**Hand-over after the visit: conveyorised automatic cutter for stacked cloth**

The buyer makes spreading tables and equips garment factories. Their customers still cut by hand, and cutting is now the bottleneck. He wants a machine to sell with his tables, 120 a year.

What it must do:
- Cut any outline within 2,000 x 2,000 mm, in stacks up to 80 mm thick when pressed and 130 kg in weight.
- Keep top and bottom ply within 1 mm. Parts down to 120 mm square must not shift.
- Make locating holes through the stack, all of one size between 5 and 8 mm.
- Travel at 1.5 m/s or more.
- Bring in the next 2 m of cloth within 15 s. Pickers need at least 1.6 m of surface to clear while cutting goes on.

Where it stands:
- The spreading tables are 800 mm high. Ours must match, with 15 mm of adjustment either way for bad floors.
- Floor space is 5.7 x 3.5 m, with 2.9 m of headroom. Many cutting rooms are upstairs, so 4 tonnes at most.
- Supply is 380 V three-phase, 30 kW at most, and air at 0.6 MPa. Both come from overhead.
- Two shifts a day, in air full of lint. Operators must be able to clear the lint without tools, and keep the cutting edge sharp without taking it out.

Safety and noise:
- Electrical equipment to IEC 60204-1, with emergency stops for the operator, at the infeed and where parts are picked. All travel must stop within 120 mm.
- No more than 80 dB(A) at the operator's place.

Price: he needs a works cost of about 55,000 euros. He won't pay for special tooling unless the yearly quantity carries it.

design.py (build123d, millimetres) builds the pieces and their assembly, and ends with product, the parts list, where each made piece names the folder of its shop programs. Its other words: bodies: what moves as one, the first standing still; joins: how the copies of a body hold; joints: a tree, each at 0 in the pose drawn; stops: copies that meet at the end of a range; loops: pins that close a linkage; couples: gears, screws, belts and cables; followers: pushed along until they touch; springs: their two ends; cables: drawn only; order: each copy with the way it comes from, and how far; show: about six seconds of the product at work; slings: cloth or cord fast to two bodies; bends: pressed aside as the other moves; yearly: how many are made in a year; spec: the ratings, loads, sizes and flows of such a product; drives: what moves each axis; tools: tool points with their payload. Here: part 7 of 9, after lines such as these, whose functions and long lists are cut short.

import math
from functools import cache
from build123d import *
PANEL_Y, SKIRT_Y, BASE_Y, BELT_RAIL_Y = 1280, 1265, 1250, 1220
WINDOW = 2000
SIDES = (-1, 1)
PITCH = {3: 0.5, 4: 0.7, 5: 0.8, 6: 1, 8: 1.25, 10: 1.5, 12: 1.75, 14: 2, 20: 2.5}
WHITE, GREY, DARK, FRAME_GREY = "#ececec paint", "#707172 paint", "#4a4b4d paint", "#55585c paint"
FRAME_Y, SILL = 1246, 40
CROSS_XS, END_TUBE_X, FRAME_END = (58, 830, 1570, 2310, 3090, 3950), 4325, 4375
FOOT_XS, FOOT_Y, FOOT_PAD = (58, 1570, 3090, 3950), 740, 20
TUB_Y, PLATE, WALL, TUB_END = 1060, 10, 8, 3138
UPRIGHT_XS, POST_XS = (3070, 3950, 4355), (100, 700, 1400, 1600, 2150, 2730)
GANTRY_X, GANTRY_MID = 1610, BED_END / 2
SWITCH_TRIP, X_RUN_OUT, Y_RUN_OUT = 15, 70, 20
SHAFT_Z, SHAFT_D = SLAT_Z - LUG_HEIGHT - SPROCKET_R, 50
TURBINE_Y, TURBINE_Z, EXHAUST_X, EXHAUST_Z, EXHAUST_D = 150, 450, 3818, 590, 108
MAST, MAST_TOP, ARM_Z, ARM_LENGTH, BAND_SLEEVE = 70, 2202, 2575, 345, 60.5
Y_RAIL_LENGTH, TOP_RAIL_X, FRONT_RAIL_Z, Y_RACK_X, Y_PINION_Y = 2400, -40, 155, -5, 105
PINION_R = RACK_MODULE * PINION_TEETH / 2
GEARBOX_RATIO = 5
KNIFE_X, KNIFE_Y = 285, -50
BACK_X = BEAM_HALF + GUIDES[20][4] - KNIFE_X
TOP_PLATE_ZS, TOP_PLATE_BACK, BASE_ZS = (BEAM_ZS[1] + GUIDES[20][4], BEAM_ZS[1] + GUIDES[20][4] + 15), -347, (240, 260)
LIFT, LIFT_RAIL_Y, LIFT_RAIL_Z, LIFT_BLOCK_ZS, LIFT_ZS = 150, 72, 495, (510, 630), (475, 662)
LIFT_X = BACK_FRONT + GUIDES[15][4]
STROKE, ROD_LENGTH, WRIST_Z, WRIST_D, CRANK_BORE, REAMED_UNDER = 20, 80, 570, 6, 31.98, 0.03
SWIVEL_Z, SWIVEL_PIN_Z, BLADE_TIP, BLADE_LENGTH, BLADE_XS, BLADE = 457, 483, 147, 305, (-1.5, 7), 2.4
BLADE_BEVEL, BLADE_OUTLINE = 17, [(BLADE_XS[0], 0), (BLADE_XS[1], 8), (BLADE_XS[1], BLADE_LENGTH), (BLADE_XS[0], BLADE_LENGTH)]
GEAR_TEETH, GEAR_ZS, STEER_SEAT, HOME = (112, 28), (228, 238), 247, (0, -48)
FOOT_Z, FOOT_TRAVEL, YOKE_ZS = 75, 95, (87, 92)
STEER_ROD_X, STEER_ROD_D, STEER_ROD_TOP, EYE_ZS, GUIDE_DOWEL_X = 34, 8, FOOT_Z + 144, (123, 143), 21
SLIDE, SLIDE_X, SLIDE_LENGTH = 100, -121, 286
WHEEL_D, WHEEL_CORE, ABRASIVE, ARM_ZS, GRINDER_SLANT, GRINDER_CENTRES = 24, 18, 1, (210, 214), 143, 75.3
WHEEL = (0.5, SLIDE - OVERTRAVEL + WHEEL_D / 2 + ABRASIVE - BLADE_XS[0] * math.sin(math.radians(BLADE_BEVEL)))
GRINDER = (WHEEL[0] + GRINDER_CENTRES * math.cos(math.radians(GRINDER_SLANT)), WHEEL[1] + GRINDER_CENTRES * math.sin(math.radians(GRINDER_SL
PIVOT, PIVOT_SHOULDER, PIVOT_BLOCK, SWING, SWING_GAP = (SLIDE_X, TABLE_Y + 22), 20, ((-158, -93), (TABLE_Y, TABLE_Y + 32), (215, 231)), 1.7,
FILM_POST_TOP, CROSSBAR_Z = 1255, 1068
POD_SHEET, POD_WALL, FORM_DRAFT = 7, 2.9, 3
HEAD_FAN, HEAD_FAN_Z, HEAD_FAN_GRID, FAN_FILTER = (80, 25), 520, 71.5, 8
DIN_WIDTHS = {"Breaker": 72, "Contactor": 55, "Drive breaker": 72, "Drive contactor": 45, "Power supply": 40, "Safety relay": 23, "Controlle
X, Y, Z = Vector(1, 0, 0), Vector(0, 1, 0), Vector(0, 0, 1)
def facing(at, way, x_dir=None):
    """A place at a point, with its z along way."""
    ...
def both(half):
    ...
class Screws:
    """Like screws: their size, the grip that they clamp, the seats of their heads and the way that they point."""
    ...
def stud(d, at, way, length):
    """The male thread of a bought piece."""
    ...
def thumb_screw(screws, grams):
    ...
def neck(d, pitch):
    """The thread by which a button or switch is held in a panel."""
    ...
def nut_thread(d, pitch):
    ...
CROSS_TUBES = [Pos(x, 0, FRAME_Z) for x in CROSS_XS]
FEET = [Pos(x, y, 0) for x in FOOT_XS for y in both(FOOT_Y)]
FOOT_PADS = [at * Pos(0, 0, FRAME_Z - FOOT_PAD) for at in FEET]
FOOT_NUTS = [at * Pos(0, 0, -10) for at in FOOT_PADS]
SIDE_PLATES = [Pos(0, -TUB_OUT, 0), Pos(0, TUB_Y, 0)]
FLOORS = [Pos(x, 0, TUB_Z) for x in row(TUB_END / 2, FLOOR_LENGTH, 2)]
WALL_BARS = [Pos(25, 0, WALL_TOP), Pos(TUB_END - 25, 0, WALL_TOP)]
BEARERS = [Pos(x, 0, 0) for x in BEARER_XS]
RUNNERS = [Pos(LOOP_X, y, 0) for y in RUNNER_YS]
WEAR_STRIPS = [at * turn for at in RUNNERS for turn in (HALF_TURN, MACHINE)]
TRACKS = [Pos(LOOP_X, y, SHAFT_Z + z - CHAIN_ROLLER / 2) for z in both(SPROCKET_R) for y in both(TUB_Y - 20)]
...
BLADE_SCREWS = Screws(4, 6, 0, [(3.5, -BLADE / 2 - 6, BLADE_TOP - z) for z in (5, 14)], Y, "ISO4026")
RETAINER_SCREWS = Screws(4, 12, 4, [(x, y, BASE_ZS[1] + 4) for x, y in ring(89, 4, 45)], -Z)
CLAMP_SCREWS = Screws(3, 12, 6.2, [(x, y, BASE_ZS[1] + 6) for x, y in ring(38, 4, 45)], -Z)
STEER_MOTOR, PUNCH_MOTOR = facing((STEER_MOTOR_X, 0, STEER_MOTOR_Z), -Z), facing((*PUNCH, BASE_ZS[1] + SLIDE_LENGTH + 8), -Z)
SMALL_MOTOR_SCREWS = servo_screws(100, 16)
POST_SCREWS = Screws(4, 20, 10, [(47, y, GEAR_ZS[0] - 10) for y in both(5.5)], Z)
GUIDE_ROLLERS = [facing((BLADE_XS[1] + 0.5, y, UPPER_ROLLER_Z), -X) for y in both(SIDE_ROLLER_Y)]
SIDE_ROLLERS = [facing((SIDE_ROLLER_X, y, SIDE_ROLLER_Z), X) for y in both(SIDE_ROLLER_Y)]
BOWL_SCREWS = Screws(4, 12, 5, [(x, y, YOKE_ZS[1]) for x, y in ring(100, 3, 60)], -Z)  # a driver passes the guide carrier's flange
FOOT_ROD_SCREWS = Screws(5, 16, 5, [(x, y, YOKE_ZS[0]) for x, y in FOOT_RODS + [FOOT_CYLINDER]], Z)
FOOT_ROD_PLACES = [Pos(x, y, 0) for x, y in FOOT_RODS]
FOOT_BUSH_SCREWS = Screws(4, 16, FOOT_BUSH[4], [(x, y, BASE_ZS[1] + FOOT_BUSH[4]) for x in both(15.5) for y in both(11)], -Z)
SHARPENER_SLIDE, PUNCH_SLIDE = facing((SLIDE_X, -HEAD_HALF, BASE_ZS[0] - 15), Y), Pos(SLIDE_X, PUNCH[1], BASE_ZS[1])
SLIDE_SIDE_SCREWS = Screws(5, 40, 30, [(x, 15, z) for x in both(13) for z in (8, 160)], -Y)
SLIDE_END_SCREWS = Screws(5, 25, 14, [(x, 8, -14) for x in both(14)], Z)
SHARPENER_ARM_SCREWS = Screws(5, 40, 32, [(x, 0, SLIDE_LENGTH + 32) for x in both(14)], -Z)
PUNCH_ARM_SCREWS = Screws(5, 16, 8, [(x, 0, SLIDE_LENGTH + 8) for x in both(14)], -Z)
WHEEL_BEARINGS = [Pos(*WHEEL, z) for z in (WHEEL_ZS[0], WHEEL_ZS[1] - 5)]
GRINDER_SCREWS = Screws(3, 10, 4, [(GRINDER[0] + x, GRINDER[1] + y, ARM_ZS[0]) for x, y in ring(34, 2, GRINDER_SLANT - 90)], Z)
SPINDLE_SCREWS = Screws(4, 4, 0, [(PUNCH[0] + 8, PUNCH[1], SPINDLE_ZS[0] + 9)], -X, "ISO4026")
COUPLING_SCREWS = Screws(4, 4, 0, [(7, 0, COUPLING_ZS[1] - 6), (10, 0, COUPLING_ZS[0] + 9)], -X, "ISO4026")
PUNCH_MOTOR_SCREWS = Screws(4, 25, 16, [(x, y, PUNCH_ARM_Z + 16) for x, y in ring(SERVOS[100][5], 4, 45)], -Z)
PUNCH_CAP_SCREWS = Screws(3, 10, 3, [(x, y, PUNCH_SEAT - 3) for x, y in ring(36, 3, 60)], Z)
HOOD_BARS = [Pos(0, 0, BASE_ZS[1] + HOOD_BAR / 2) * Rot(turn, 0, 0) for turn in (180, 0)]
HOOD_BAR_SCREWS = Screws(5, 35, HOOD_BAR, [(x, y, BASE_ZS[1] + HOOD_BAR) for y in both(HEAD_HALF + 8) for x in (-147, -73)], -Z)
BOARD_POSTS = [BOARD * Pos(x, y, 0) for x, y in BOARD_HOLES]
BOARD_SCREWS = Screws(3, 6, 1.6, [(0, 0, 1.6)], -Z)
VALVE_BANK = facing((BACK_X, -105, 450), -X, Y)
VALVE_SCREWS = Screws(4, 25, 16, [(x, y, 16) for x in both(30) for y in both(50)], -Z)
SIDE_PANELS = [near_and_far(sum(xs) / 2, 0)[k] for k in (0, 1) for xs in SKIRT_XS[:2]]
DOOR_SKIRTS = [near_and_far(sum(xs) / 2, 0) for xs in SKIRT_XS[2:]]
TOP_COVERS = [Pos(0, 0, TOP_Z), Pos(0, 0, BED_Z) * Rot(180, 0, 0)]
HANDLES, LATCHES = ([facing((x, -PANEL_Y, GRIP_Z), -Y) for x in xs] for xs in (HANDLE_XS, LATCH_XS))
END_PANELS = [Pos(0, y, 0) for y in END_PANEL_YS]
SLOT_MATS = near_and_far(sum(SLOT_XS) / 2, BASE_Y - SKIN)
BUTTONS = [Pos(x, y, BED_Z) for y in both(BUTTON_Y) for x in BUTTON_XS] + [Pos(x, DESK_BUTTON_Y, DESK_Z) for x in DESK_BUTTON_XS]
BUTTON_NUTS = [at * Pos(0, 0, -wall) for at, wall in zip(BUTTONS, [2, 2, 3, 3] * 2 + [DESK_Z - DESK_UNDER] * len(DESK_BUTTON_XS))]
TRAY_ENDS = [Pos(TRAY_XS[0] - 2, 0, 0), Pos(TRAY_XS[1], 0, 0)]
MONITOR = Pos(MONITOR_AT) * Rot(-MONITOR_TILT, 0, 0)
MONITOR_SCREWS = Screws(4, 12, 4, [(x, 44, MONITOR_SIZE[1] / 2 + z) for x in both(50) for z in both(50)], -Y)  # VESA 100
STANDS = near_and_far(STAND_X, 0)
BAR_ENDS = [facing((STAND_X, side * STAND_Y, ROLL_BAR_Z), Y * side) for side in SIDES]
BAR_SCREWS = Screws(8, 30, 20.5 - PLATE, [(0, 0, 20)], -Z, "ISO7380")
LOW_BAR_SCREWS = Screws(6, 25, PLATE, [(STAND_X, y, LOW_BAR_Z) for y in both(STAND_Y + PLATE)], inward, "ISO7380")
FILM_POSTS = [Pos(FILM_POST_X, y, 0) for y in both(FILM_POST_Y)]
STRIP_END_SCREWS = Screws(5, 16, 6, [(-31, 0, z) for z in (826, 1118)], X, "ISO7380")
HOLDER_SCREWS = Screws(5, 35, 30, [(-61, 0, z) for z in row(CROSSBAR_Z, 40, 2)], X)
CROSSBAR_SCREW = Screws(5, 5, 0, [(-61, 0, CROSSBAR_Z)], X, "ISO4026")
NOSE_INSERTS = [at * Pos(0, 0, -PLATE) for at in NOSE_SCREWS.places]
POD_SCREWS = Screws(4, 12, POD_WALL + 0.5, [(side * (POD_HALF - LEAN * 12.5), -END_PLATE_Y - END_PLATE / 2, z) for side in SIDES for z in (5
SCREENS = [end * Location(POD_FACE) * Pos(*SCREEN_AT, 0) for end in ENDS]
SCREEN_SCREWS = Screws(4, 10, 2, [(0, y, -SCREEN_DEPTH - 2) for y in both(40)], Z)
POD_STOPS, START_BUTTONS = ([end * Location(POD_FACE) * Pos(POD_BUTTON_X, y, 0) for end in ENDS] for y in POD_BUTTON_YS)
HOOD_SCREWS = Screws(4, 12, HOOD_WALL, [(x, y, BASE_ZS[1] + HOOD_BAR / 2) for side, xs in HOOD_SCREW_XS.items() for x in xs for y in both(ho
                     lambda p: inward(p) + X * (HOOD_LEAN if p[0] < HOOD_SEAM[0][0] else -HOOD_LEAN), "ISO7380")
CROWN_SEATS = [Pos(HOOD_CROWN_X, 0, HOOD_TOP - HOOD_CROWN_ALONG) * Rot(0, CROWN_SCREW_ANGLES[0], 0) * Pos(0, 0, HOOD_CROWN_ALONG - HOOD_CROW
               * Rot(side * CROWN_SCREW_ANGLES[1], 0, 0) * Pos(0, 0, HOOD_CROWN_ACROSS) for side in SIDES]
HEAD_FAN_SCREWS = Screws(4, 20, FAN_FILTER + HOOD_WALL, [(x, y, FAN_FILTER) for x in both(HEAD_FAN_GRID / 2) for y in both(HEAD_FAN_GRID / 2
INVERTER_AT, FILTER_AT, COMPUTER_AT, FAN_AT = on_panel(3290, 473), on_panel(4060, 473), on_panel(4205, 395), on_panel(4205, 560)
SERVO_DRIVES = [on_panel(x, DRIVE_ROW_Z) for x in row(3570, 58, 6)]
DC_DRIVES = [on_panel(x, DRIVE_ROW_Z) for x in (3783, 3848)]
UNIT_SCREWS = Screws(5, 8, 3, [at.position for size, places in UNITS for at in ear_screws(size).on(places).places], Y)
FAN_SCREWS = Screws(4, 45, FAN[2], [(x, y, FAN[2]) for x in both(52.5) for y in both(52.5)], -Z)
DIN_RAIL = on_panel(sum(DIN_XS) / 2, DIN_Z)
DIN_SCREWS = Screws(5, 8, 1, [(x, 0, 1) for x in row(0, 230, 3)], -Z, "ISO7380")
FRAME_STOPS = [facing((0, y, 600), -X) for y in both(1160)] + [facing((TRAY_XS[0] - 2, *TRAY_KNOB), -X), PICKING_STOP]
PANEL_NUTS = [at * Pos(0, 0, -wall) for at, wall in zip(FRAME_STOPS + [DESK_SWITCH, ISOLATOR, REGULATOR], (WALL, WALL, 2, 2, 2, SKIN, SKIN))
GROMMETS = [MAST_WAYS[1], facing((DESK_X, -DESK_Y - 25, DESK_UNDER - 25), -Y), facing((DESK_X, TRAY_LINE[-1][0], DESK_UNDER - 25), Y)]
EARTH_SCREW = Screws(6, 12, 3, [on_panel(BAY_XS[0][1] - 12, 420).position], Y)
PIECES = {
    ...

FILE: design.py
    "Panel foam": {"folder": "panel_foam", "material": "foam", "finish": "dark grey foam"},
    "End panel screw": thumb_screw(END_PANEL_SCREWS, 11),
    "Panel catch": {"bought": "low magnet catch, ferrite magnet 25 N", "finish": "black plastic", "material": "magnet", "grams": 30},
    "Near belt rail": {"folder": "near_belt_rail", "material": "steel DC01", "finish": GREY},
    "Far belt rail": {"folder": "far_belt_rail", "material": "steel DC01", "finish": GREY},
    "Near nose": {"folder": "near_nose", "material": "PA12", "finish": GREY},
    "Far nose": {"folder": "far_nose", "material": "PA12", "finish": GREY},
    "Nose insert": {"bought": "knurled heat-set insert M5 x 9.5", "finish": "brass", "grams": 2, "threads": [{"male": False, "d": 5, "pitch": PITCH[5], "from": [0, 0, 9.5], "to": [0, 0, 0]}]},
    "Flush button": {"bought": "flush push button 19 mm, 24 V 1 A", "finish": "stainless steel", "grams": 18, "threads": neck(19, 1)},
    "Button nut": {"bought": "panel nut M19 x 1", "finish": "nickel", "grams": 4, "threads": nut_thread(19, 1)},
    "Desk pedestal": {"folder": "desk_pedestal", "material": "mild steel S235", "finish": WHITE},
    "Desk arm": {"folder": "desk_arm", "material": "mild steel S235", "finish": WHITE},
    "Arm cap": {"folder": "arm_cap", "material": "mild steel S235", "finish": WHITE},
    "Desk top": {"folder": "desk_top", "material": "mild steel S235", "finish": WHITE},
    "Desk tray": {"folder": "desk_tray", "material": "steel DC01", "finish": WHITE},
    "Tray end": {"folder": "tray_end", "material": "steel DC01", "finish": WHITE},
    "Desk switch": {"bought": "rotary control switch 22 mm, 24 V, knob 65", "finish": "#606163 plastic", "grams": 90, "threads": neck(22, 1.5)},
    "Monitor neck": {"folder": "monitor_neck", "material": "mild steel S235", "finish": WHITE},
    "Monitor": {"bought": "17 inch monitor, 24 V 20 W, VESA 100", "finish": "#262728 plastic", "grams": 2600, "threads": MONITOR_SCREWS.threads()},
    "Film upright": {"folder": "film_upright", "material": "mild steel S235", "finish": WHITE},
    "Roll bar": {"folder": "roll_bar", "material": "mild steel S235", "finish": WHITE},
    "Bar plug": {"folder": "bar_plug", "material": "mild steel S235", "finish": WHITE},
    "Bar cap": {"folder": "bar_cap", "material": "aluminium 6061-T6", "finish": WHITE},
    "Bar screw": {"bought": BAR_SCREWS.standard},
    "Low bar": {"folder": "low_bar", "material": "aluminium 6061-T6", "finish": "aluminium"},
    "Low bar screw": {"bought": LOW_BAR_SCREWS.standard},
    "Film post": {"folder": "film_post", "material": "aluminium 6063-T6", "finish": "#77787a anodised aluminium"},
    "Post cap": {"folder": "post_cap", "material": "ABS", "finish": "#55565a plastic"},
    "Post strip": {"folder": "post_strip", "material": "stainless steel 304", "finish": "stainless steel"},
    "Bar holder": {"folder": "bar_holder", "material": "aluminium 6061-T6", "finish": "black anodised aluminium"},
    "Crossbar": {"folder": "crossbar", "material": "hardened shaft steel", "finish": "chrome"},
    "Pod": {"folder": "pod", "material": "ABS", "finish": "#ececec plastic"},
    "Button screw M4x12": {"bought": POD_SCREWS.standard},
    "Touch panel": {"bought": "8 inch touch panel, 24 V 8 W", "finish": "#47494b glass", "grams": 600, "threads": SCREEN_SCREWS.threads()},
    "Panel bracket": {"folder": "panel_bracket", "material": "galvanised steel DX51D", "finish": "zinc steel"},
    "Stop button": {"bought": "emergency stop button 22 mm, two NC contacts", "finish": "#d8231f plastic", "grams": 60, "threads": neck(22, 1.5)},
    "Start button": {"bought": "green push button 22 mm, 24 V", "finish": "#4fb53c plastic", "grams": 35, "threads": neck(22, 1.5)},
    "Panel nut M22": {"bought": "panel nut M22 x 1.5", "finish": "black plastic", "grams": 2, "threads": nut_thread(22, 1.5)},
    "Hood": {"folder": "hood", "material": "ABS", "finish": "#ececec plastic"},
    "Visor": {"folder": "visor", "material": "PC", "finish": "#1c1a1d plastic"},
    "Visor tongue": {"folder": "visor_tongue", "material": "stainless steel 304", "finish": "stainless steel"},
    "Tongue spacer": {"bought": "nylon spacer ring 5.3 x 10 x 2.5", "finish": "black plastic", "material": "PA6", "grams": 0.2},
    "Head fan": {"bought": "fan 80 mm 24 V 4 W, 90 m3/h, with threaded inserts", "finish": "black plastic", "grams": 90, "threads": HEAD_FAN_SCREWS.threads(through=HEAD_FAN[1])},
    "Fan filter": {"bought": "fan guard 80 mm with filter mat", "finish": "#ececec plastic", "grams": 25},

    "Drive plate": {"folder": "drive_plate", "material": "galvanised steel DX51D", "finish": "zinc steel"},
    "Mains plate": {"folder": "mains_plate", "material": "galvanised steel DX51D", "finish": "zinc steel"},
    "Screw M6x12": {"bought": BAY_SCREWS[0].standard},
    "Earth screw": {"bought": EARTH_SCREW.standard},
    "Inverter": {"bought": "inverter 380 V 18.5 kW 39 A, to 200 Hz, with heat sink and two fans", "finish": "#303236 plastic", "grams": 9000},
    "Servo drive": {"bought": "servo drive 220 V to 1.5 kW, 30 A peak, with braking resistor, dynamic brake, safe stop 1 and safe torque off", "finish": "#303236 plastic", "grams": 1400},
    "DC drive": {"bought": "DC drive 180 V 12 A, 18 A peak, four quadrants, with quick stop", "finish": "#b9bcc0 plastic", "grams": 1200},
    "Line filter": {"bought": "line filter 380 V 63 A", "finish": "aluminium", "grams": 3000},
    "Computer": {"bought": "fanless computer 24 V 45 W with network and USB", "finish": "black anodised aluminium", "grams": 1900},
    "Cabinet fan": {"bought": "fan 120 mm 24 V 18 W, 320 m3/h, with guard", "finish": "black plastic", "grams": 390},
    "Fan screw": {"bought": FAN_SCREWS.standard},
    "DIN rail": {"bought": "DIN rail 35 x 7.5", "finish": "zinc steel", "grams": 170},
    "Breaker": {"bought": "circuit breaker 63 A, four poles, clip-on", "finish": "#e3e3e0 plastic", "grams": 500},
    "Contactor": {"bought": "contactor 65 A, coil 24 V, clip-on", "finish": "#303236 plastic", "grams": 900},
    "Drive breaker": {"bought": "circuit breakers 20 A, curve D, three poles, and 4 A, one pole, clip-on", "finish": "#e3e3e0 plastic", "grams": 480},
    "Drive contactor": {"bought": "contactor 25 A, coil 24 V, clip-on", "finish": "#303236 plastic", "grams": 420},
    "Power supply": {"bought": "power supply 24 V 10 A, clip-on", "finish": "aluminium", "grams": 1000},
    "Safety relay": {"bought": "two-channel safety relay 24 V, 6 A, with instant and delayed contacts, manual reset, clip-on", "finish": "#e9c21b plastic", "grams": 200},
    "Controller": {"bought": "motion controller 24 V 15 W, eight axes, 32 inputs, clip-on", "finish": "#303236 plastic", "grams": 700},
    "Terminals": {"bought": "terminal strip with earth terminals, clip-on", "finish": "#8d9094 plastic", "grams": 350},
    "Isolator": {"bought": "main isolator switch 380 V 63 A", "finish": "#d8231f plastic", "grams": 300, "threads": neck(22, 1.5)},
    "Air regulator": {"bought": "filter regulator 0.6 MPa with gauge", "finish": "#b9bcc0 plastic", "grams": 350, "threads": neck(22, 1.5)},
    "Vacuum sensor": {"bought": "vacuum sensor 24 V, 0 to -100 kPa, M10", "finish": "stainless steel", "grams": 70, "threads": stud(10, (0, 0, 0), -Z, WALL)},
    "Blow valve": {"bought": "2/2 solenoid valve 24 V 5 W, normally shut, G1/4 ports", "finish": "brass", "grams": 320},
    "Dump valve": {"bought": "3/2 safety exhaust valve 24 V 5 W, vents when off, G1/4 ports, with silencer", "finish": "aluminium", "grams": 300},
    "Grommet": {"bought": "rubber grommet for a 14 mm hole", "finish": "black rubber", "material": "rubber", "grams": 1},
    "Mains grommet": {"bought": "rubber grommet for a 48 mm hole", "finish": "black rubber", "material": "rubber", "grams": 5},
    "Desk grommet": {"bought": "rubber grommet for a 30 mm hole", "finish": "black rubber", "material": "rubber", "grams": 5},
}
# A standard part has one line in the bill, wherever it serves. Its uses, in the order of their copies:
USES = {
    "Buffer nut": ("X buffer nut", "Y buffer nut"),
    "Button screw M4x6": ("Y chain screw", "Y chain end screw"),
    "Button screw M4x12": ("Pod screw", "Hood screw"),
    "Button screw M5x8": ("Y flag", "Tray screw", "X chain screw", "X chain end screw", "Top cover screw", "Corner screw", "DIN rail screw"),
    "Button screw M5x16": ("Cable arm screw", "Post strip screw"),
    "Button screw M6x16": ("Mains clamp screw", "Rail cover screw"),
    "Dowel 6x30": ("Beam dowel", "Base dowel"),
    "Panel nut M22": ("Pod nut", "Panel nut"),
    "Screw M3x10": ("Stem screw", "Sharpener motor screw", "Punch cap screw"),
    "Screw M3x12": ("Clamp screw", "Slip ring screw"),
    "Screw M4x10": ("Catch screw", "Panel catch screw", "Panel bracket screw"),
    "Screw M4x12": ("Junction screw", "Spacer screw", "Retainer screw", "Bowl screw", "Monitor screw"),
    "Screw M4x16": ("X switch screw", "Head switch screw", "Lift block screw", "Steering servo screw", "Foot bush screw"),
    "Screw M4x20": ("Lift rail screw", "Guide post screw", "Draw bar screw", "Head fan screw"),
    "Screw M4x25": ("Valve screw", "Punch servo screw"),
    "Screw M5x8": ("Door peg", "Unit screw"),
    "Screw M5x10": ("Panel screw", "Cover case screw", "Crown screw"),
    "Screw M5x16": ("Chain arm screw", "Y servo screw", "Foot rod screw", "Punch arm screw"),
    "Screw M5x20": ("Y rail screw", "Top block screw", "Nose screw"),
    "Screw M5x25": ("Front block screw", "Lift cylinder screw", "Lift arm screw", "Housing screw", "Punch cylinder screw"),
    "Screw M5x35": ("Hood bar screw", "Holder screw", "Blow valve screw"),
    "Screw M5x40": ("Sharpener cylinder screw", "Sharpener arm screw"),
    "Screw M6x12": ("Drive plate screw", "Mains plate screw"),
    "Screw M6x16": ("Slat screw", "Cartridge screw"),
    "Screw M6x20": ("X rail screw", "X block screw", "X rack screw", "X gearbox screw", "X servo screw", "Y gearbox screw", "Knife servo screw"),
    "Screw M6x25": ("Y rack screw", "Top plate screw"),
    "Screw M6x30": ("Bracket screw", "Film post screw"),
    "Screw M8x30": ("Mast screw", "Lift rod screw", "Desk screw"),
    "Screw M10x20": ("Take-up screw", "Belt motor screw", "Stand screw"),
    "Screw M14x25": ("Shaft bearing screw", "Roller bearing screw"),
    "Set screw M4x4": ("Coupling screw", "Spindle screw"),
    "Set screw M4x6": ("Crank pulley screw", "Blade screw", "Sharpener pulley screw"),
    "Set screw M5x5": ("Roller ring screw", "Crossbar screw"),
    "Set screw M5x8": ("X pinion screw", "Y pinion screw"),
    "Set screw M8x12": ("Drive hub screw", "Idler hub screw", "Conveyor pinion screw"),
    "Stop button": ("Pod stop", "Frame stop"),
    "Thin nut M6": ("Pivot nut", "Wheel nut"),
}
QUANTITY = {
    "Cross tube": len(CROSS_TUBES), "Foot pad": len(FOOT_PADS), "Levelling foot": len(FEET), "Foot nut": len(FOOT_NUTS), "Side plate": len(SIDE_PLATES),
    "Tub floor": len(FLOORS), "Wall bar": len(WALL_BARS), "Bearer": len(BEARERS), "Runner": len(RUNNERS), "Chain track": len(TRACKS),
    "Girder": len(GIRDERS), "Rail seat": len(X_RAILS), "Rack seat": len(X_RACKS), "Stop block": len(STOP_BLOCKS), "Jack lug": len(JACK_LUGS),
    "Sill": len(SILLS), "Upright": len(UPRIGHTS), "Panel post": len(PANEL_POSTS), "Bulkhead": len(BULKHEADS), "End cap": len(END_CAPS),
    "Deck bearer": len(DECK_BEARERS), "Rail bracket": len(RAIL_BRACKETS), "Nose bracket": len(NOSE_BRACKETS), "Post pad": len(POST_PADS),
    "Wear strip": len(WEAR_STRIPS), "Strip screw": len(STRIP_SCREWS.on(RUNNERS).places), "Slat": len(SLATS), "Bristle row": len(SLATS),
    "Slat screw": len(SLAT_SCREWS.on(SLATS).places), "Conveyor chain": len(CHAINS), "Conveyor sprocket": len(SPROCKETS), "Shaft key": len(SHAFT_KEYS),
    "Drive hub screw": len(HUB_SCREWS.on(SPROCKETS[:2] + [BIG_SPROCKET]).places), "Idler hub screw": len(HUB_SCREWS.on(SPROCKETS[2:]).places),
    "Drive bearing": len(DRIVE_BEARINGS), "Idler bearing": len(IDLER_BEARINGS), "Drive bearing ring": len(DRIVE_BEARINGS),
    "Idler bearing ring": len(IDLER_BEARINGS), "Shaft ring screw": len(RING_SCREW.on(DRIVE_BEARINGS + IDLER_BEARINGS).places),
    "Shaft seal": len(SHAFT_SEALS), "Shaft bearing screw": len(BEARING_SCREWS.on(DRIVE_BEARINGS + IDLER_BEARINGS).places), "Take-up plate": len(TAKE_UPS),
    "Take-up screw": len(TAKE_UP_SCREWS.on(TAKE_UPS).places), "Jack screw": len(JACK_SCREWS.on(JACK_LUGS).places),
    "Conveyor motor screw": len(CONVEYOR_MOTOR_SCREWS.on(CONVEYOR_GEARMOTOR).places), "Conveyor motor nut": len(CONVEYOR_MOTOR_NUTS), "Edge seal": len(EDGE_SEALS),
    "Plate screw": len(PLATE_SCREWS.on(WALL_BARS).places), "Roller tube": len([FIRST_ROLLER, NOSE_ROLLER]), "Roller journal": len(JOURNALS),
    "Roller cap": len(ROLLER_CAPS), "Nose bearing": len(NOSE_BEARINGS), "Nose bearing ring": len(NOSE_BEARINGS), "Nose spacer": len(NOSE_SPACERS),
    "Tension screw": len(TENSION_SCREWS.places), "Roller bearing": len(ROLLER_BEARINGS), "Roller bearing ring": len(ROLLER_BEARINGS),
    "Roller ring screw": len(SMALL_RING_SCREW.on(ROLLER_BEARINGS).places), "Roller bearing screw": len(ROLLER_BEARING_SCREWS.on(ROLLER_BEARINGS).places),
    "Belt sprocket": len(BELT_SPROCKETS), "Belt sprocket screw": len(SMALL_HUB_SCREWS.on(BELT_SPROCKETS).places),
    "Belt motor screw": len(BELT_MOTOR_SCREWS.on(BELT_GEARMOTOR).places), "Cartridge screw": len(CARTRIDGE_SCREWS.on(FILTER_LID).places),
    "Filter screw": len(FILTER_SCREWS.places), "Suction hose clip": len([SUCTION * Pos(0, 0, z) for z in (33, 295)]),
    "Turbine mount": len(TURBINE_MOUNTS), "Turbine screw": len(TURBINE_SCREWS.on(TURBINE_MOUNTS).places),
    "Exhaust hose clip": len([facing((EXHAUST_X, TURBINE_Y + y, EXHAUST_Z), Y) for y in (250, 320)]), "Silencer disc": len(SILENCER_DISCS),
    "Mast screw": len(MAST_SCREWS.places), "Band screw": len(BAND_SCREWS.places),
    "Band sleeve": len([at * Pos(0, 0, -BAND_SLEEVE) for at in BAND_SCREWS.places]), "X rail": len(X_RAIL_FACES),
    "X rail screw": len(X_RAIL_SCREWS.on(X_RAIL_FACES).places), "X block": len(X_BLOCKS), "X block screw": len(X_BLOCK_SCREWS.on(X_BLOCKS).places),
    "X rack": len(X_RACKS), "X rack screw": len(X_RACK_SCREWS.on(X_RACKS).places), "X flag": len(X_FLAGS.on(X_RAILS).places),
    "X flag washer": len([at * Pos(0, 0, -2) for at in X_FLAGS.on(X_RAILS).places]), "X buffer": len(X_BUFFERS), "End plate": len(ENDS),
    "Drive bracket": len(ENDS), "Bracket screw": len(BRACKET_SCREWS.on(ENDS).places), "X gearbox": len(X_GEARBOXES), "X gearbox output": len(X_PINIONS),
    "X gearbox input": len(X_MOTORS), "X gearbox screw": len(X_GEARBOX_SCREWS.on(X_GEARBOXES).places), "X pinion": len(X_PINIONS),
    "X pinion screw": len(X_PINION_SCREW.on(X_PINIONS).places), "X servo": len([at * Rot(0, 0, 90) for at in X_MOTORS]), "X servo rotor": len(X_MOTORS),
    "X servo screw": len(X_MOTOR_SCREWS.on(X_MOTORS).places), "X switch": len(X_SWITCHES), "X switch screw": len(SWITCH_SCREW.on(X_SWITCHES).places),
    "Junction box": len([end * JUNCTION for end in ENDS]), "Junction screw": len(JUNCTION_SCREWS.on([end * JUNCTION for end in ENDS]).places),
    "Beam screw": len(BEAM_SCREWS.on(ENDS).places), "Beam dowel": len(BEAM_DOWELS), "Y rail": len(Y_RAILS),
    "Y rail screw": len(Y_RAIL_SCREWS.on(Y_RAILS).places), "Y rack screw": len(Y_RACK_SCREWS.on(Y_RACK).places), "Y flag": len(Y_FLAGS.on(GANTRY).places),
    "Y buffer": len(Y_BUFFERS), "Cable tray": len(TRAYS), "Tray screw": len(TRAY_SCREWS.on(TRAYS).places), "Top block": len(in_head(TOP_BLOCKS)),
    "Front block": len(in_head(FRONT_BLOCKS)), "Top block screw": len(TOP_BLOCK_SCREWS.on(in_head(TOP_BLOCKS)).places),
    "Front block screw": len(FRONT_BLOCK_SCREWS.on(in_head(FRONT_BLOCKS)).places), "Top plate screw": len(TOP_PLATE_SCREWS.on(HEAD).places),
    "Base screw": len(BASE_SCREWS.on(HEAD).places), "Y gearbox screw": len(Y_GEARBOX_SCREWS.on(HEAD * Y_DRIVE).places),
    "Y servo screw": len(Y_MOTOR_SCREWS.on(Y_MOTOR).places), "Head switch": len(in_head(HEAD_SWITCHES)),
    "Head switch screw": len(SWITCH_SCREW.on(in_head(HEAD_SWITCHES)).places), "Cable arm screw": len(CABLE_ARM_SCREWS.on(HEAD).places),
    "Hood bar": len(in_head(HOOD_BARS)), "Hood bar screw": len(HOOD_BAR_SCREWS.on(HEAD).places), "Board post": len(in_head(BOARD_POSTS)),
    "Board screw": len(BOARD_SCREWS.on(in_head(BOARD_POSTS)).places), "Valve screw": len(VALVE_SCREWS.on(HEAD * VALVE_BANK).places),
    "Lift rail": len(in_head(LIFT_RAILS)), "Lift rail screw": len(LIFT_RAIL_SCREWS.on(in_head(LIFT_RAILS)).places),
    "Lift block": len(in_head(LIFT_BLOCKS)), "Lift block screw": len(LIFT_BLOCK_SCREWS.on(in_head(LIFT_BLOCKS)).places),
    "Lift cylinder screw": len(LIFT_BARREL_SCREWS.on(HEAD * LIFT_BARREL).places), "Lift arm screw": len(LIFT_ARM_SCREWS.on(HEAD).places),
    "Knife servo screw": len(KNIFE_MOTOR_SCREWS.on(HEAD * KNIFE_MOTOR).places), "Housing screw": len(HOUSING_SCREWS.on(HEAD).places),
    "Crank bearing": len(in_head(CRANK_BEARINGS)), "Crank bearing ring": len(in_head(CRANK_BEARINGS)), "Guide screw": len(GUIDE_SCREWS.on(HEAD).places),
    "Swivel bearing": len(in_head(SWIVEL_BEARINGS)), "Swivel bearing ring": len(in_head(SWIVEL_BEARINGS)),
    "Blade screw": len(BLADE_SCREWS.on(HEAD).places), "Retainer screw": len(RETAINER_SCREWS.on(HEAD).places),
    "Clamp screw": len(CLAMP_SCREWS.on(HEAD).places), "Steering servo screw": len(SMALL_MOTOR_SCREWS.on(HEAD * STEER_MOTOR).places),
    "Guide post screw": len(POST_SCREWS.on(HEAD).places), "Guide roller": len(in_head(GUIDE_ROLLERS)), "Bowl screw": len(BOWL_SCREWS.on(HEAD).places),
    "Foot rod": len(in_head(FOOT_ROD_PLACES)), "Foot rod screw": len(FOOT_ROD_SCREWS.on(HEAD).places),
    "Foot bush": len([at * Pos(0, 0, BASE_ZS[0]) * Rot(180, 0, 0) for at in in_head(FOOT_ROD_PLACES)]),
    "Foot spring": len([at * Pos(0, 0, YOKE_ZS[1]) for at in in_head(FOOT_ROD_PLACES)]),
    "Sharpener cylinder screw": len(SLIDE_SIDE_SCREWS.on(HEAD * SHARPENER_SLIDE).places),
    "Sharpener arm screw": len(SHARPENER_ARM_SCREWS.on(HEAD * SHARPENER_SLIDE).places), "Sharpener motor screw": len(GRINDER_SCREWS.on(HEAD).places),
    "Wheel bearing": len(in_head(WHEEL_BEARINGS)), "Wheel bearing ring": len(in_head(WHEEL_BEARINGS)),
    "Punch cylinder screw": len(SLIDE_END_SCREWS.on(HEAD * PUNCH_SLIDE).places), "Punch arm screw": len(PUNCH_ARM_SCREWS.on(HEAD * PUNCH_SLIDE).places),
    "Punch servo screw": len(PUNCH_MOTOR_SCREWS.places), "Spindle screw": len(SPINDLE_SCREWS.on(HEAD).places),
    "Side panel": len(SIDE_PANELS), "Long skirt": len(SIDE_PANELS), "Left skirt": len(DOOR_SKIRTS[0]), "Right skirt": len(DOOR_SKIRTS[1]),
    "Panel screw": len(PANEL_SCREWS.places), "Door peg": len(DOOR_PEGS.places), "Top cover": len(TOP_COVERS),
    "Top cover screw": len(TOP_COVER_SCREWS.on(GIRDERS).places), "Door handle": len(HANDLES), "Door latch": len(LATCHES), "Door catch": len(CATCHES),
    "Catch screw": len(CATCH_SCREWS.on(CATCHES).places), "Cover spacer": len([at * Pos(0, 0, FRAME_Y - PANEL_Y) for at in FAR_COVER_SCREWS.places]),
    "Far cover screw": len(FAR_COVER_SCREWS.places), "Corner screw": len(CORNER_SCREWS.places), "Slot mat": len(SLOT_MATS), "End panel": len(END_PANELS),
    "Panel foam": len(END_PANELS), "End panel screw": len(END_PANEL_SCREWS.places), "Rail cover screw": len(RAIL_COVER_SCREWS.places),
    "Nose insert": len([at * Pos(0, 0, -9.5) for at in NOSE_INSERTS]), "Nose screw": len(NOSE_SCREWS.places), "Flush button": len(BUTTONS),
    "Button nut": len(BUTTON_NUTS), "Desk screw": len(DESK_SCREWS.places), "Tray end": len(TRAY_ENDS),
    "Monitor screw": len(MONITOR_SCREWS.on(MONITOR).places), "Film upright": len(STANDS), "Stand screw": len(STAND_SCREWS.places),
    "Bar plug": len(BAR_ENDS), "Bar cap": len(BAR_ENDS), "Bar screw": len(BAR_SCREWS.on(BAR_ENDS).places), "Low bar screw": len(LOW_BAR_SCREWS.places),
    "Film post": len(FILM_POSTS), "Film post screw": len(FILM_POST_SCREWS.places), "Post cap": len([at * Pos(0, 0, FILM_POST_TOP) for at in FILM_POSTS]),
    "Post strip": len(FILM_POSTS), "Post strip screw": len(STRIP_END_SCREWS.on(FILM_POSTS).places), "Bar holder": len(FILM_POSTS),
    "Holder screw": len(HOLDER_SCREWS.on(FILM_POSTS).places), "Crossbar screw": len(CROSSBAR_SCREW.on(FILM_POSTS).places), "Pod": len(ENDS),
    "Pod screw": len(POD_SCREWS.on(ENDS).places), "Touch panel": len(SCREENS), "Panel bracket": len(SCREENS),
    "Panel bracket screw": len(SCREEN_SCREWS.on(SCREENS).places), "Pod stop": len(POD_STOPS), "Start button": len(START_BUTTONS),
    "Pod nut": len([at * Pos(0, 0, -POD_WALL) for at in POD_STOPS + START_BUTTONS]), "Hood screw": len(HOOD_SCREWS.on(HEAD).places),
    "Drive plate screw": len(BAY_SCREWS[0].places), "Mains plate screw": len(BAY_SCREWS[1].places), "Servo drive": len(SERVO_DRIVES),
    "DC drive": len(DC_DRIVES), "Unit screw": len(UNIT_SCREWS.places), "Fan screw": len(FAN_SCREWS.on(FAN_AT).places),
    "DIN rail screw": len(DIN_SCREWS.on(DIN_RAIL).places), "Frame stop": len(FRAME_STOPS), "Panel nut": len(PANEL_NUTS),
    "Blow valve screw": len(BLOW_VALVE_SCREWS.on([BLOW_VALVE, DUMP_VALVE]).places), "Grommet": len(GROMMETS),

    "Base dowel": len(BASE_DOWELS), "Housing dowel": len(HOUSING_DOWELS), "Slider dowel": len(SLIDER_DOWELS), "Side roller": len(SIDE_ROLLERS), "Side roller pin": len(SIDE_ROLLERS),
    "Foot bush screw": len(FOOT_BUSH_SCREWS.on(FOOT_ROD_PLACES).places), "Punch cap screw": len(PUNCH_CAP_SCREWS.places), "Coupling screw": len(COUPLING_SCREWS.places),
    "Head fan screw": len(HEAD_FAN_SCREWS.places),
    "Rail dowel": len(X_RAILS) * len(RAIL_DOWELS), "X buffer nut": len(X_BUFFERS), "Y buffer nut": len(Y_BUFFERS), "Bracket shim": len(ENDS), "Beam shim": len(ENDS),
    "Hatch": len(HATCHES), "Hatch gasket": len(HATCHES), "Hatch screw": len(HATCH_SCREWS.on(HATCHES).places), "Panel catch": len(PANEL_CATCHES),
    "Panel catch screw": len(CATCH_SCREWS.on(PANEL_CATCHES).places),
    "Band track": len(INNER_TRACKS + OUTER_TRACKS), "Cover case": len(COVER_CASES), "Cover case screw": len(COVER_CASE_SCREWS.on(COVER_CASES).places),
    "Infeed band": len(SIDES), "Discharge band": len(SIDES), "Draw bar": len(DRAW_BARS), "Draw bar screw": len(DRAW_BARS),
    "X chain": 2, "Y chain": 2, "X chain screw": len(X_CHAIN_SCREWS[0].places), "X chain end screw": len(X_CHAIN_SCREWS[1].places), "Chain arm screw": len(CHAIN_ARM_SCREWS.places),
    "Y chain screw": len(Y_CHAIN_SCREWS[0].places), "Y chain end screw": len(Y_CHAIN_SCREWS[1].places),
    "Visor tongue": len(CROWN_SEATS), "Tongue spacer": len(CROWN_SEATS), "Crown screw": len(CROWN_SEATS),
}


def numbered(name):
    return [f"{name}-{k + 1}" for k in range(QUANTITY.get(name, 1))]


COPY_OF = {copy: f"{piece}-{k + 1}" for piece, uses in USES.items() for k, copy in enumerate(copy for use in uses for copy in numbered(use))}


def every(*names):
    """All copies of the pieces or uses named; a name with a number is that one copy."""
    return [COPY_OF.get(copy, copy) for name in names for copy in ([name] if name.startswith("@") or name.rpartition("-")[2].isdigit() else numbered(name))]


BODIES = {
    "frame": [],
    "drive shaft": every("Conveyor sprocket-1", "Conveyor sprocket-2", "Drive shaft", "Shaft key-1", "Shaft key-2", "Drive key", "Drive hub screw", "Drive bearing ring",
        "Shaft ring screw-1", "Shaft ring screw-2", "Big sprocket"),
    "idler shaft": every("Conveyor sprocket-3", "Conveyor sprocket-4", "Idler shaft", "Shaft key-3", "Shaft key-4", "Idler hub screw", "Idler bearing ring",
        "Shaft ring screw-3", "Shaft ring screw-4"),
    "conveyor motor": every("Conveyor pinion", "Conveyor pinion screw", "Conveyor motor shaft"),
    "first roller": every("Roller tube-1", "Roller journal", "Roller key", "Roller bearing ring", "Roller ring screw", "Belt sprocket-1", "Belt sprocket screw-1"),
    "nose roller": every("Roller tube-2", "Roller cap", "Nose bearing"),
    "belt motor": every("Belt sprocket-2", "Belt sprocket screw-2", "Belt motor shaft"),
    "impeller": every("Impeller"),
    "gantry": every("X block", "X block screw", "End plate", "Drive bracket", "Bracket screw", "X gearbox", "X gearbox screw", "X servo", "X servo screw", "X switch",
        "X switch screw", "Junction box", "Junction screw", "Beam", "Beam screw", "Beam dowel", "Y rail", "Y rail screw", "Y rack", "Y rack screw", "Y flag",
        "Y buffer", "Cable tray", "Tray screw", "Pod", "Pod screw", "Touch panel", "Panel bracket", "Panel bracket screw", "Pod stop", "Start button",
        "Pod nut", "Y buffer nut", "Bracket shim", "Beam shim", "Draw bar", "Draw bar screw", "Infeed band", "Discharge band", "Chain arm", "Chain arm screw",
        "X chain-2", "X chain end screw", "Y chain-1", "Y chain screw"),
    "near pinion": every("X gearbox output-1", "X pinion-1", "X pinion screw-1"),
    "far pinion": every("X gearbox output-2", "X pinion-2", "X pinion screw-2"),
    "near rotor": every("X gearbox input-1", "X servo rotor-1"),
    "far rotor": every("X gearbox input-2", "X servo rotor-2"),
    "carriage": every("Top block", "Front block", "Top block screw", "Front block screw", "Top plate", "Back plate", "Top plate screw", "Base plate", "Base screw",
        "Y gearbox", "Y gearbox screw", "Y servo", "Y servo screw", "Head switch", "Head switch screw", "Cable arm", "Cable arm screw", "Hood bar",
        "Hood bar screw", "Board post", "Head board", "Board screw", "Valve bank", "Valve screw", "Lift rail", "Lift rail screw", "Lift cylinder",
        "Lift cylinder screw", "Steering bearing", "Retainer", "Retainer screw", "Slip ring", "Slip ring screw", "Steering servo", "Steering servo screw",
        "Foot bush", "Foot bush screw", "Foot cylinder", "Sharpener cylinder", "Sharpener cylinder screw", "Punch cylinder", "Punch cylinder screw", "Punch bush", "Hood",
        "Visor", "Hood screw", "Base dowel", "Home switch", "Head fan", "Fan filter", "Head fan screw", "Y chain-2", "Y chain end screw", "Visor tongue", "Tongue spacer", "Crown screw"),
    "y pinion": every("Y gearbox output", "Y pinion", "Y pinion screw"),
    "y rotor": every("Y gearbox input", "Y servo rotor"),
    "lift": every("Lift block", "Lift block screw", "Lift piston", "Lift plate", "Lift arm", "Lift arm screw", "Lift rod screw", "Lift buffer", "Knife servo",
        "Knife servo screw", "Knife belt", "Crank housing", "Housing screw", "Crank bearing", "Bearing spacer", "Spacer screw", "Slider guide", "Slider bush", "Guide screw",
        "Housing dowel", "Slider dowel"),
    "knife rotor": every("Knife servo rotor", "Motor pulley", "Motor pulley screw"),
    "crank": every("Crank pulley", "Crank pulley screw", "Crank bearing ring", "Crank spacer", "Crank", "Crank pin"),
    "rod": every("Connecting rod", "Needle bearing", "Wrist bush"),
    "slider": every("Wrist pin", "Slider", "Swivel housing", "Swivel pin", "Swivel bearing"),
    "knife": every("Swivel bearing ring", "Swivel spacer", "Blade holder", "Stem washer", "Stem screw", "Blade", "Blade screw"),
    "sleeve": every("Steering bearing ring", "Steering sleeve", "Clamp ring", "Clamp screw", "Slip ring rotor", "Blade guide", "Guide post screw", "Guide roller",
        "Strain gauge", "Guide dowel", "Eye bush"),
    "lower guide": every("Guide carrier", "Steering rod", "Side roller", "Side roller pin", "Back roller", "Back roller pin", "Foot bearing ring"),
    "steering rotor": every("Steering rotor", "Steering pinion", "Steering pinion screw"),
    "foot": every("Foot bowl", "Foot yoke", "Bowl screw", "Foot rod", "Foot rod screw", "Foot spring", "Foot piston", "Foot bearing"),
    "sharpener": every("Sharpener table", "Sharpener bracket", "Sharpener arm screw", "Pivot bush", "Sharpener spring", "Infeed screw"),
    "sharpener arm": every("Sharpener arm", "Pivot screw", "Pivot nut", "Sharpener motor", "Sharpener motor screw", "Wheel bearing ring", "Wheel spacer",
        "Wheel collar", "Wheel screw", "Wheel nut", "Abrasive belt"),
    "grinder": every("Sharpener rotor", "Sharpener pulley", "Sharpener pulley screw"),
    "contact wheel": every("Contact wheel", "Wheel tyre", "Wheel bearing"),
    "punch slide": every("Punch table", "Punch arm", "Punch arm screw", "Punch servo", "Punch servo screw", "Punch housing", "Punch bearing", "Punch cap", "Punch cap screw"),
    "punch spindle": every("Punch rotor", "Punch coupling", "Coupling screw", "Punch bearing ring", "Punch spindle", "Spindle screw", "Punch"),
}


def spot(place, *local):
    return list((place * Pos(*(local or (0, 0, 0)))).position)


def joint(name, kind, on, moves, place, axis, span=None):
    return {"name": name, "type": kind, "on": on, "moves": moves, "at": spot(place), "axis": list(axis), **({"range": list(span)} if span else {})}


def put(way, *names, travel=None):
    """A step for each name, coming from a direction or along a path; the copies of a tuple go in together."""
    move = {"path": [list(leg) for leg in way]} if isinstance(way, list) else {"from": list(way), "travel": travel or 60}
    return [{"put": every(*(name if isinstance(name, tuple) else (name,))), **move} for name in names]


def copies(name, picks):
    return tuple(f"{name}-{k + 1}" for k in picks)


def along(name, places, travel=60, single=False):
    """Copies that each come in along their own axis, as screws do."""
    ways = {}
    for k, at in enumerate(places.places if isinstance(places, Screws) else places if isinstance(places, list) else [places]):
        ways.setdefault(tuple(round(c, 3) + 0.0 for c in at.z_axis.direction), []).append(k)
    return [step for way, picks in ways.items() for step in put(way, *(copies(name, picks) if single else [copies(name, picks)]), travel=travel)]


def sides(*names, travel=60, way=-Y):
    """The first half of the copies from the operator's side, the second half from the far side."""
    return [step for name in names for half in (0, 1) for count in [len(every(name)) // 2]
            for step in put(way * (1 - 2 * half), copies(name, range(half * count, (half + 1) * count)), travel=travel)]


def singly(way, name, travel=60):
    return put(way, *every(name), travel=travel)


def aside(name, steps, way, travel=None):
    return [{"group": name, "steps": steps}] + put(way, "@" + name, travel=travel)


def laid(*names):
    return [{"put": [copy], "in_place": "wound"} for copy in every(*names)]


def joined(how, *pairs):
    """Joins copy to copy, or each copy of the first to the only copy of the second."""
    return [[a, b, how] for one, other in pairs for a, b in zip(every(one), every(other) * len(every(one)))]


X_RANGE = tuple(GANTRY_MID - GANTRY_X + end for end in both(WINDOW / 2 + X_RUN_OUT))
Y_RANGE = tuple(end - KNIFE_Y for end in both(WINDOW / 2 + Y_RUN_OUT))
FOOT_RANGE = (-FOOT_Z, FOOT_TRAVEL - FOOT_Z)
PINION_TURN = math.degrees(1 / PINION_R)

JOINTS = [
    joint("X", "slide", "frame", "gantry", GANTRY, X, X_RANGE),
    joint("Y", "slide", "gantry", "carriage", HEAD * Pos(BACK_X, 0, FRONT_RAIL_Z), Y, Y_RANGE),
    joint("lift", "slide", "carriage", "lift", HEAD * Pos(LIFT_X, 0, WRIST_Z), Z, (-LIFT, 0)),
    joint("crank", "hinge", "lift", "crank", HEAD * CRANK, X),
    joint("rod", "hinge", "crank", "rod", HEAD * CRANK * Pos(STROKE / 2, 0, 0), X),
    joint("slider", "slide", "lift", "slider", HEAD * Pos(0, 0, WRIST_Z), Z, (-STROKE, 0)),
    joint("steering", "hinge", "carriage", "sleeve", HEAD * Pos(0, 0, STEER_SEAT), Z),
    joint("knife", "slide", "sleeve", "knife", HEAD * Pos(0, 0, SWIVEL_Z), Z, (-LIFT - STROKE, 0)),
    joint("foot", "slide", "carriage", "foot", HEAD * Pos(0, 0, FOOT_Z), Z, FOOT_RANGE),
    joint("lower guide", "slide", "sleeve", "lower guide", HEAD * Pos(STEER_ROD_X, 0, EYE_ZS[0]), Z, FOOT_RANGE),
    {**joint("sharpener", "slide", "carriage", "sharpener", HEAD * SHARPENER_SLIDE, Y, (-SLIDE, 0)), "after": {"steering": -BLADE_BEVEL}},
    joint("sharpener arm", "hinge", "sharpener", "sharpener arm", HEAD * Pos(*PIVOT, ARM_ZS[1]), Z, (0, SWING)),
    joint("grinder", "hinge", "sharpener arm", "grinder", HEAD * Pos(*GRINDER, ARM_ZS[0]), Z),
    joint("contact wheel", "hinge", "sharpener arm", "contact wheel", HEAD * Pos(*WHEEL, ARM_ZS[0]), Z),
    joint("punch feed", "slide", "carriage", "punch slide", HEAD * PUNCH_SLIDE, Z, (-SLIDE, 0)),
    joint("punch", "hinge", "punch slide", "punch spindle", HEAD * PUNCH_MOTOR, Z),
    joint("near pinion", "hinge", "gantry", "near pinion", X_GEARBOXES[0], Z),
    joint("far pinion", "hinge", "gantry", "far pinion", X_GEARBOXES[1], Z),
    joint("near rotor", "hinge", "gantry", "near rotor", X_MOTORS[0], Z),
    joint("far rotor", "hinge", "gantry", "far rotor", X_MOTORS[1], Z),
    joint("y pinion", "hinge", "carriage", "y pinion", HEAD * Y_DRIVE, Z),
    joint("y rotor", "hinge", "carriage", "y rotor", Y_MOTOR, Z),
    joint("knife rotor", "hinge", "lift", "knife rotor", HEAD * KNIFE_MOTOR, X),
    joint("steering rotor", "hinge", "carriage", "steering rotor", HEAD * STEER_MOTOR, Z),
    joint("conveyor", "hinge", "frame", "drive shaft", DRIVE_SHAFT, Y),
    joint("idler", "hinge", "frame", "idler shaft", IDLER_SHAFT, Y),
    joint("conveyor motor", "hinge", "frame", "conveyor motor", CONVEYOR_GEARMOTOR, Y),
    joint("belt", "hinge", "frame", "first roller", FIRST_ROLLER, Y),
    joint("nose roller", "hinge", "frame", "nose roller", NOSE_ROLLER, Y),
    joint("belt motor", "hinge", "frame", "belt motor", BELT_GEARMOTOR, Y),
    joint("turbine", "hinge", "frame", "impeller", TURBINE, X),
]

STOPS = [{"joint": name, "at": at, "between": list(pair)} for name, span, pairs in (
    ("X", X_RANGE, (("End plate-1", "X buffer-1"), ("End plate-1", "X buffer-2"))),
    ("Y", Y_RANGE, (("Back plate-1", "Y buffer-1"), ("Back plate-1", "Y buffer-2"))),
    ("lift", (-LIFT, 0), [("Lift piston-1", "Lift cylinder-1")] * 2),
    ("foot", FOOT_RANGE, [("Foot piston-1", "Foot cylinder-1")] * 2),
    ("sharpener", (-SLIDE, 0), [("Sharpener table-1", "Sharpener cylinder-1")] * 2),
    ("sharpener arm", (0, SWING), (("Sharpener arm-1", "Infeed screw-1"), ("Sharpener arm-1", "Sharpener table-1"))),
    ("punch feed", (-SLIDE, 0), [("Punch table-1", "Punch cylinder-1")] * 2)) for at, pair in zip(span, pairs)]

COUPLES = [
    {"follows": "near pinion", "drive": "X", "ratio": PINION_TURN, "between": ["X pinion-1", "X rack-1"]},
    {"follows": "far pinion", "drive": "X", "ratio": -PINION_TURN, "between": ["X pinion-2", "X rack-2"]},
    {"follows": "y pinion", "drive": "Y", "ratio": PINION_TURN, "between": ["Y pinion-1", "Y rack-1"]},
    {"follows": "near rotor", "drive": "near pinion", "ratio": GEARBOX_RATIO, "between": ["X gearbox input-1", "X gearbox output-1"], "unit": True},
    {"follows": "far rotor", "drive": "far pinion", "ratio": GEARBOX_RATIO, "between": ["X gearbox input-2", "X gearbox output-2"], "unit": True},
    {"follows": "y rotor", "drive": "y pinion", "ratio": GEARBOX_RATIO, "between": ["Y gearbox input-1", "Y gearbox output-1"], "unit": True},
    {"follows": "knife rotor", "drive": "crank", "between": ["Motor pulley-1", "Crank pulley-1"], "belt": "Knife belt-1"},
    {"follows": "steering rotor", "drive": "steering", "ratio": -GEAR_TEETH[0] / GEAR_TEETH[1], "between": ["Steering pinion-1", "Steering sleeve-1"]},
    {"follows": "contact wheel", "drive": "grinder", "between": ["Wheel tyre-1", "Sharpener pulley-1"], "belt": "Abrasive belt-1"},
    {"follows": "conveyor motor", "drive": "conveyor", "between": ["Conveyor pinion-1", "Big sprocket-1"], "belt": "Drive chain-1"},
    {"follows": "idler", "drive": "conveyor", "between": ["Conveyor sprocket-3", "Conveyor sprocket-1"], "belt": "Conveyor chain-1"},
    {"follows": "idler", "drive": "conveyor", "between": ["Conveyor sprocket-4", "Conveyor sprocket-2"], "belt": "Conveyor chain-2"},
    {"follows": "belt motor", "drive": "belt", "between": ["Belt sprocket-2", "Belt sprocket-1"], "belt": "Belt chain-1"},
    {"follows": "nose roller", "drive": "belt", "between": ["Roller tube-2", "Roller tube-1"], "belt": "Unloading belt-1"},
]

# At the joint, after the gearing; the cylinders at 0.6 MPa, the lift pushing up and the others pulling. A drive names one motor:
# X has two, geared together by the controller, and each gives half of its rating
DRIVES = [{"joint": name, "by": every(*by), "rated": rated, "peak": peak, "speed": speed} for name, by, rated, peak, speed in (
    ("X", ("X servo-1", "X servo rotor-1"), 840, 2500, 1667),
    ("Y", ("Y servo", "Y servo rotor"), 220, 660, 1667),
    ("lift", ("Lift cylinder", "Lift piston"), 480, 480, 500),
    ("crank", ("Knife servo", "Knife servo rotor"), 2.3, 6.9, 36000),
    ("steering", ("Steering servo", "Steering rotor"), 1.2, 3.6, 4500),
    ("foot", ("Foot cylinder", "Foot piston"), 155, 155, 400),
    ("sharpener", ("Sharpener cylinder", "Sharpener table"), 245, 245, 400),
    ("grinder", ("Sharpener motor", "Sharpener rotor"), 0.06, 0.2, 36000),
    ("punch feed", ("Punch cylinder", "Punch table"), 245, 245, 400),
    ("punch", ("Punch servo", "Punch rotor"), 0.32, 0.95, 18000),
    ("conveyor", ("Conveyor gearmotor", "Conveyor motor shaft"), 1000, 1500, 70),
    ("belt", ("Belt gearmotor", "Belt motor shaft"), 120, 180, 270),
    ("turbine", ("Turbine", "Impeller"), 16.8, 25, 63000))]


def each(name, picks, other, others):
    """Pairs of copies, by their numbers."""
    return [(f"{name}-{a}", f"{other}-{b}") for a, b in zip(picks, others)]


NEAR_FAR = ("Near cheek", "Far cheek")
JOINS = joined(
    "weld",
    *each("Foot pad", range(1, 9), "Cross tube", [CROSS_XS.index(x) + 1 for x in FOOT_XS for side in SIDES]),
    *[(tube, plate) for tube in every("Cross tube")[:5] for plate in every("Side plate")],
    *[(tube, sill) for tube in every("Cross tube", "End tube") for sill in every("Sill")],
    *[(name, plate) for name in ("Tub floor", "Infeed wall", "Discharge wall", "Wall bar", "Bearer", "Blow pipe") for plate in every("Side plate")],
    *each("Tub floor", (1, 1, 1, 2, 2, 2), "Cross tube", (1, 2, 3, 3, 4, 5)),
    ("Tub floor-1", "Tub floor-2"), ("Infeed wall", "Tub floor-1"), ("Discharge wall", "Tub floor-2"), ("Cleaner trough", "Tub floor-2"),
    *[("Chain trough", tube) for tube in every("Cross tube")[:3]],
    ("Wall bar-1", "Infeed wall"), ("Wall bar-2", "Discharge wall"), *[("Runner", bearer) for bearer in every("Bearer")],
    ("Chain track", "Side plate"), ("Girder", "Side plate"), ("Jack lug", "Side plate"), ("Bulkhead", "Side plate"), ("Bulkhead", "Girder"), ("End cap", "Girder"),
    ("Rail seat", "Girder"), ("Rack seat", "Girder"), *each("Stop block", range(1, 5), "Rail seat", (1, 1, 2, 2)),
    *each("Upright", range(1, 7), "Sill", (1, 1, 1, 2, 2, 2)), *zip(every("Panel post"), [sill for sill in every("Sill") for x in POST_XS]),
    *[(upright, "Near top bar" if k < 3 else "Far top bar") for k, upright in enumerate(every("Upright"))], ("End bar", "Upright-3"), ("End bar", "Upright-6"),
    *[(name, cheek) for name in ("Discharge wall", "Cross tube-6", "End tube", "Deck bearer") for cheek in NEAR_FAR], ("Deck bearer", "Deck"),
    *[(copy, NEAR_FAR[2 * k // len(every(name))]) for name in ("Rail bracket", "Nose bracket", "Post pad") for k, copy in enumerate(every(name))],
    ("Desk pad", "Near cheek"), ("Mast shelf", "Far cheek"), ("Turbine bed", "Cross tube-6"), ("Turbine bed", "End tube"),
    *[(half, end) for half in ("Filter case", "Filter roof") for end in ("Discharge wall", "Filter flange")], ("Filter roof", "Filter case"), ("Filter flange", "End tube"),
    ("Suction pipe", "Filter case"), ("Filter spigot", "Suction pipe"), ("Roller journal", "Roller tube-1"), ("Roller cap", "Roller tube-2"), ("Bar plug", "Roll bar"),
    ("Exhaust pipe", "Exhaust riser"), ("Exhaust riser", "Silencer disc-1"), ("Silencer disc", "Silencer shell"), ("Silencer stack", "Silencer disc-2"), ("Silencer band", "Silencer shell"),
    ("Mast foot", "Mast"), ("Mast pad", "Mast foot"), ("Mast pole", "Mast"), ("Mast arm", "Mast pole"), ("Mast brace", "Mast pole"), ("Mast brace", "Mast arm"), ("Door rim", "Right door"),
    ("Desk arm", "Desk pedestal"), ("Arm cap", "Desk arm"), ("Desk top", "Desk arm"), ("Tray end", "Desk top"), ("Tray end", "Desk tray"), ("Desk tray", "Desk top"), ("Monitor neck", "Desk top"),
) + joined(
    "press",
    ("Nose bearing", "Roller cap"), ("Beam dowel", "Beam"), *zip(every("Rail dowel"), [seat for seat in every("Rail seat") for at in RAIL_DOWELS]),
    *each("Shaft seal", (1, 2), "Side plate", (1, 2)), *each("Shaft seal", (3, 4), "Take-up plate", (1, 2)),
    ("Crank bearing", "Crank housing"), ("Crank bearing ring", "Crank"), ("Crank pin", "Crank"), ("Needle bearing", "Connecting rod"), ("Wrist bush", "Connecting rod"), ("Wrist pin", "Slider"),
    ("Slider bush", "Slider guide"), ("Swivel pin", "Swivel housing"), ("Wheel bearing", "Contact wheel"), ("Punch bush", "Base plate"),
    ("Base dowel", "Base plate"), ("Housing dowel", "Crank housing"), ("Slider dowel", "Crank housing"), ("Swivel bearing", "Swivel housing"), ("Guide dowel", "Blade guide"), ("Eye bush", "Blade guide"),
    ("Steering rod", "Guide carrier"), ("Side roller pin", "Guide carrier"), ("Back roller pin", "Guide carrier"), ("Foot bearing ring", "Guide carrier"), ("Pivot bush", "Sharpener bracket"),
    ("Wheel tyre", "Contact wheel"), ("Punch bearing ring", "Punch spindle"),
    ("Slip ring rotor", "Clamp ring"),  # a slip fit, locked by the slip ring's own set screws
    *zip(every("Nose insert"), ["Near nose"] * 2 + ["Far nose"] * 2),  # melted in with an iron
    ("Mains grommet", "Mast foot"), ("Desk grommet", "Desk pad"), *zip(every("Grommet"), ("Mast foot", "Desk arm", "Desk tray")),
    ("Suction hose", "Filter spigot"), ("Suction hose", "Turbine"), ("Exhaust hose", "Turbine"), ("Exhaust hose", "Exhaust pipe"),
) + joined(
    "clamp",
    ("Suction hose clip", "Suction hose"), ("Exhaust hose clip", "Exhaust hose"),
    ("Door handle", "Left door"), ("Door latch", "Right door"), *[(name, "DIN rail") for name in DIN_WIDTHS],  # held by their own spring clips
) + joined(
    "glue",
    ("Edge seal", "Side plate"), *each("Band track", range(1, 5), "Top cover", (1, 1, 2, 2)), *each("Band track", range(5, 9), "Side panel", range(1, 5)),
    *[pair for name, ends in (("Infeed band", (1, 3)), ("Discharge band", (2, 4))) for other in ("Cover case", "Draw bar") for pair in each(name, (1, 2), other, ends)],
    ("Lid gasket", "Filter lid"), ("Hatch gasket", "Hatch"), ("Slot mat-1", "Near corner"), ("Slot mat-2", "Far corner"), ("Panel foam", "End panel"), ("Post cap", "Film post"), ("Strain gauge", "Blade guide"),
) + joined("snap", ("Bristle row", "Slat")) + joined(
    "magnet",
    *zip(every("Door catch"), ["Left door"] * 2 + ["Right door"] * 2),  # the doors stand on pegs and lift off; the locks' cams are not drawn
    *each("Panel catch", range(1, 7), "End panel", (1, 1, 2, 2, 3, 3)))


def rail_screws(name, screws, blocks, places, shift, reach):
    """The screws of a guide rail; the blocks are pushed along for those that they cover."""
    covered = [any((at.position - block.position).length < reach for block in places) for at in screws.places]
    steps = []
    for way in {tuple(round(c) for c in at.z_axis.direction): 0 for at in screws.places}:
        picks = [k for k, at in enumerate(screws.places) if at.z_axis.direction.dot(Vector(way)) > 0.9]
        steps += put(way, copies(name, [k for k in picks if not covered[k]]))
        steps.append({**put(way, copies(name, [k for k in picks if covered[k]]))[0], "aside": {copy: list(shift) for copy in every(*blocks)}})
    return steps


def slat_path(k):
    """Slats of the upper run come from above, the others down past the idler and along the floor."""
    out, at = SLATS[k].z_axis.direction, (SLATS[k] * Pos(0, 0, 35)).position
    if out.Z > 0.9:
        return [out * 3, Z * 300]
    if out.Z > 0:
        return [out * 3, out.cross(Y) * 350] if out.X > 0 else [-X * 28, Z * 350]
    lane, drop = Vector(90, 0, 365), out * 3 + (Y.cross(out) * 40 if out.X > 0.9 else Vector())
    if out.X < -0.9:
        return [X * (lane.X - at.X), Z * (700 - at.Z), X * 30, Z * 200]
    return [drop, Z * (lane.Z - at.Z - drop.Z), X * (lane.X - at.X - drop.X), Z * (700 - lane.Z), X * 30, Z * 200]


def slat(k):
    """A slat with its bristles, and its screws from inside the loop; those of the last go through the gap at the idler."""
    out, seat = SLATS[k].z_axis.direction, (SLATS[k] * Pos(0, 0, -29)).position
    steps = aside(f"slat {k + 1}", put(Z, f"Slat-{k + 1}") + put(Z, f"Bristle row-{k + 1}", travel=30), slat_path(k))
    if out.Z < 0:
        return steps + [step for n, side in enumerate(SIDES) for step in put([-out * 25, -Y * (70 * side), Z * 450], f"Slat screw-{2 * k + n + 1}")]
    way = [Z * (SHAFT_Z - 1 - seat.Z), X * (72 - seat.X), Z * 300] if k == SLAT_ORDER[-1] else [out.cross(Y) * 65, out * (130 if out.X < -0.1 else 60), Z * 200]
    return steps + put([-out * 25] + way, copies("Slat screw", (2 * k, 2 * k + 1)))
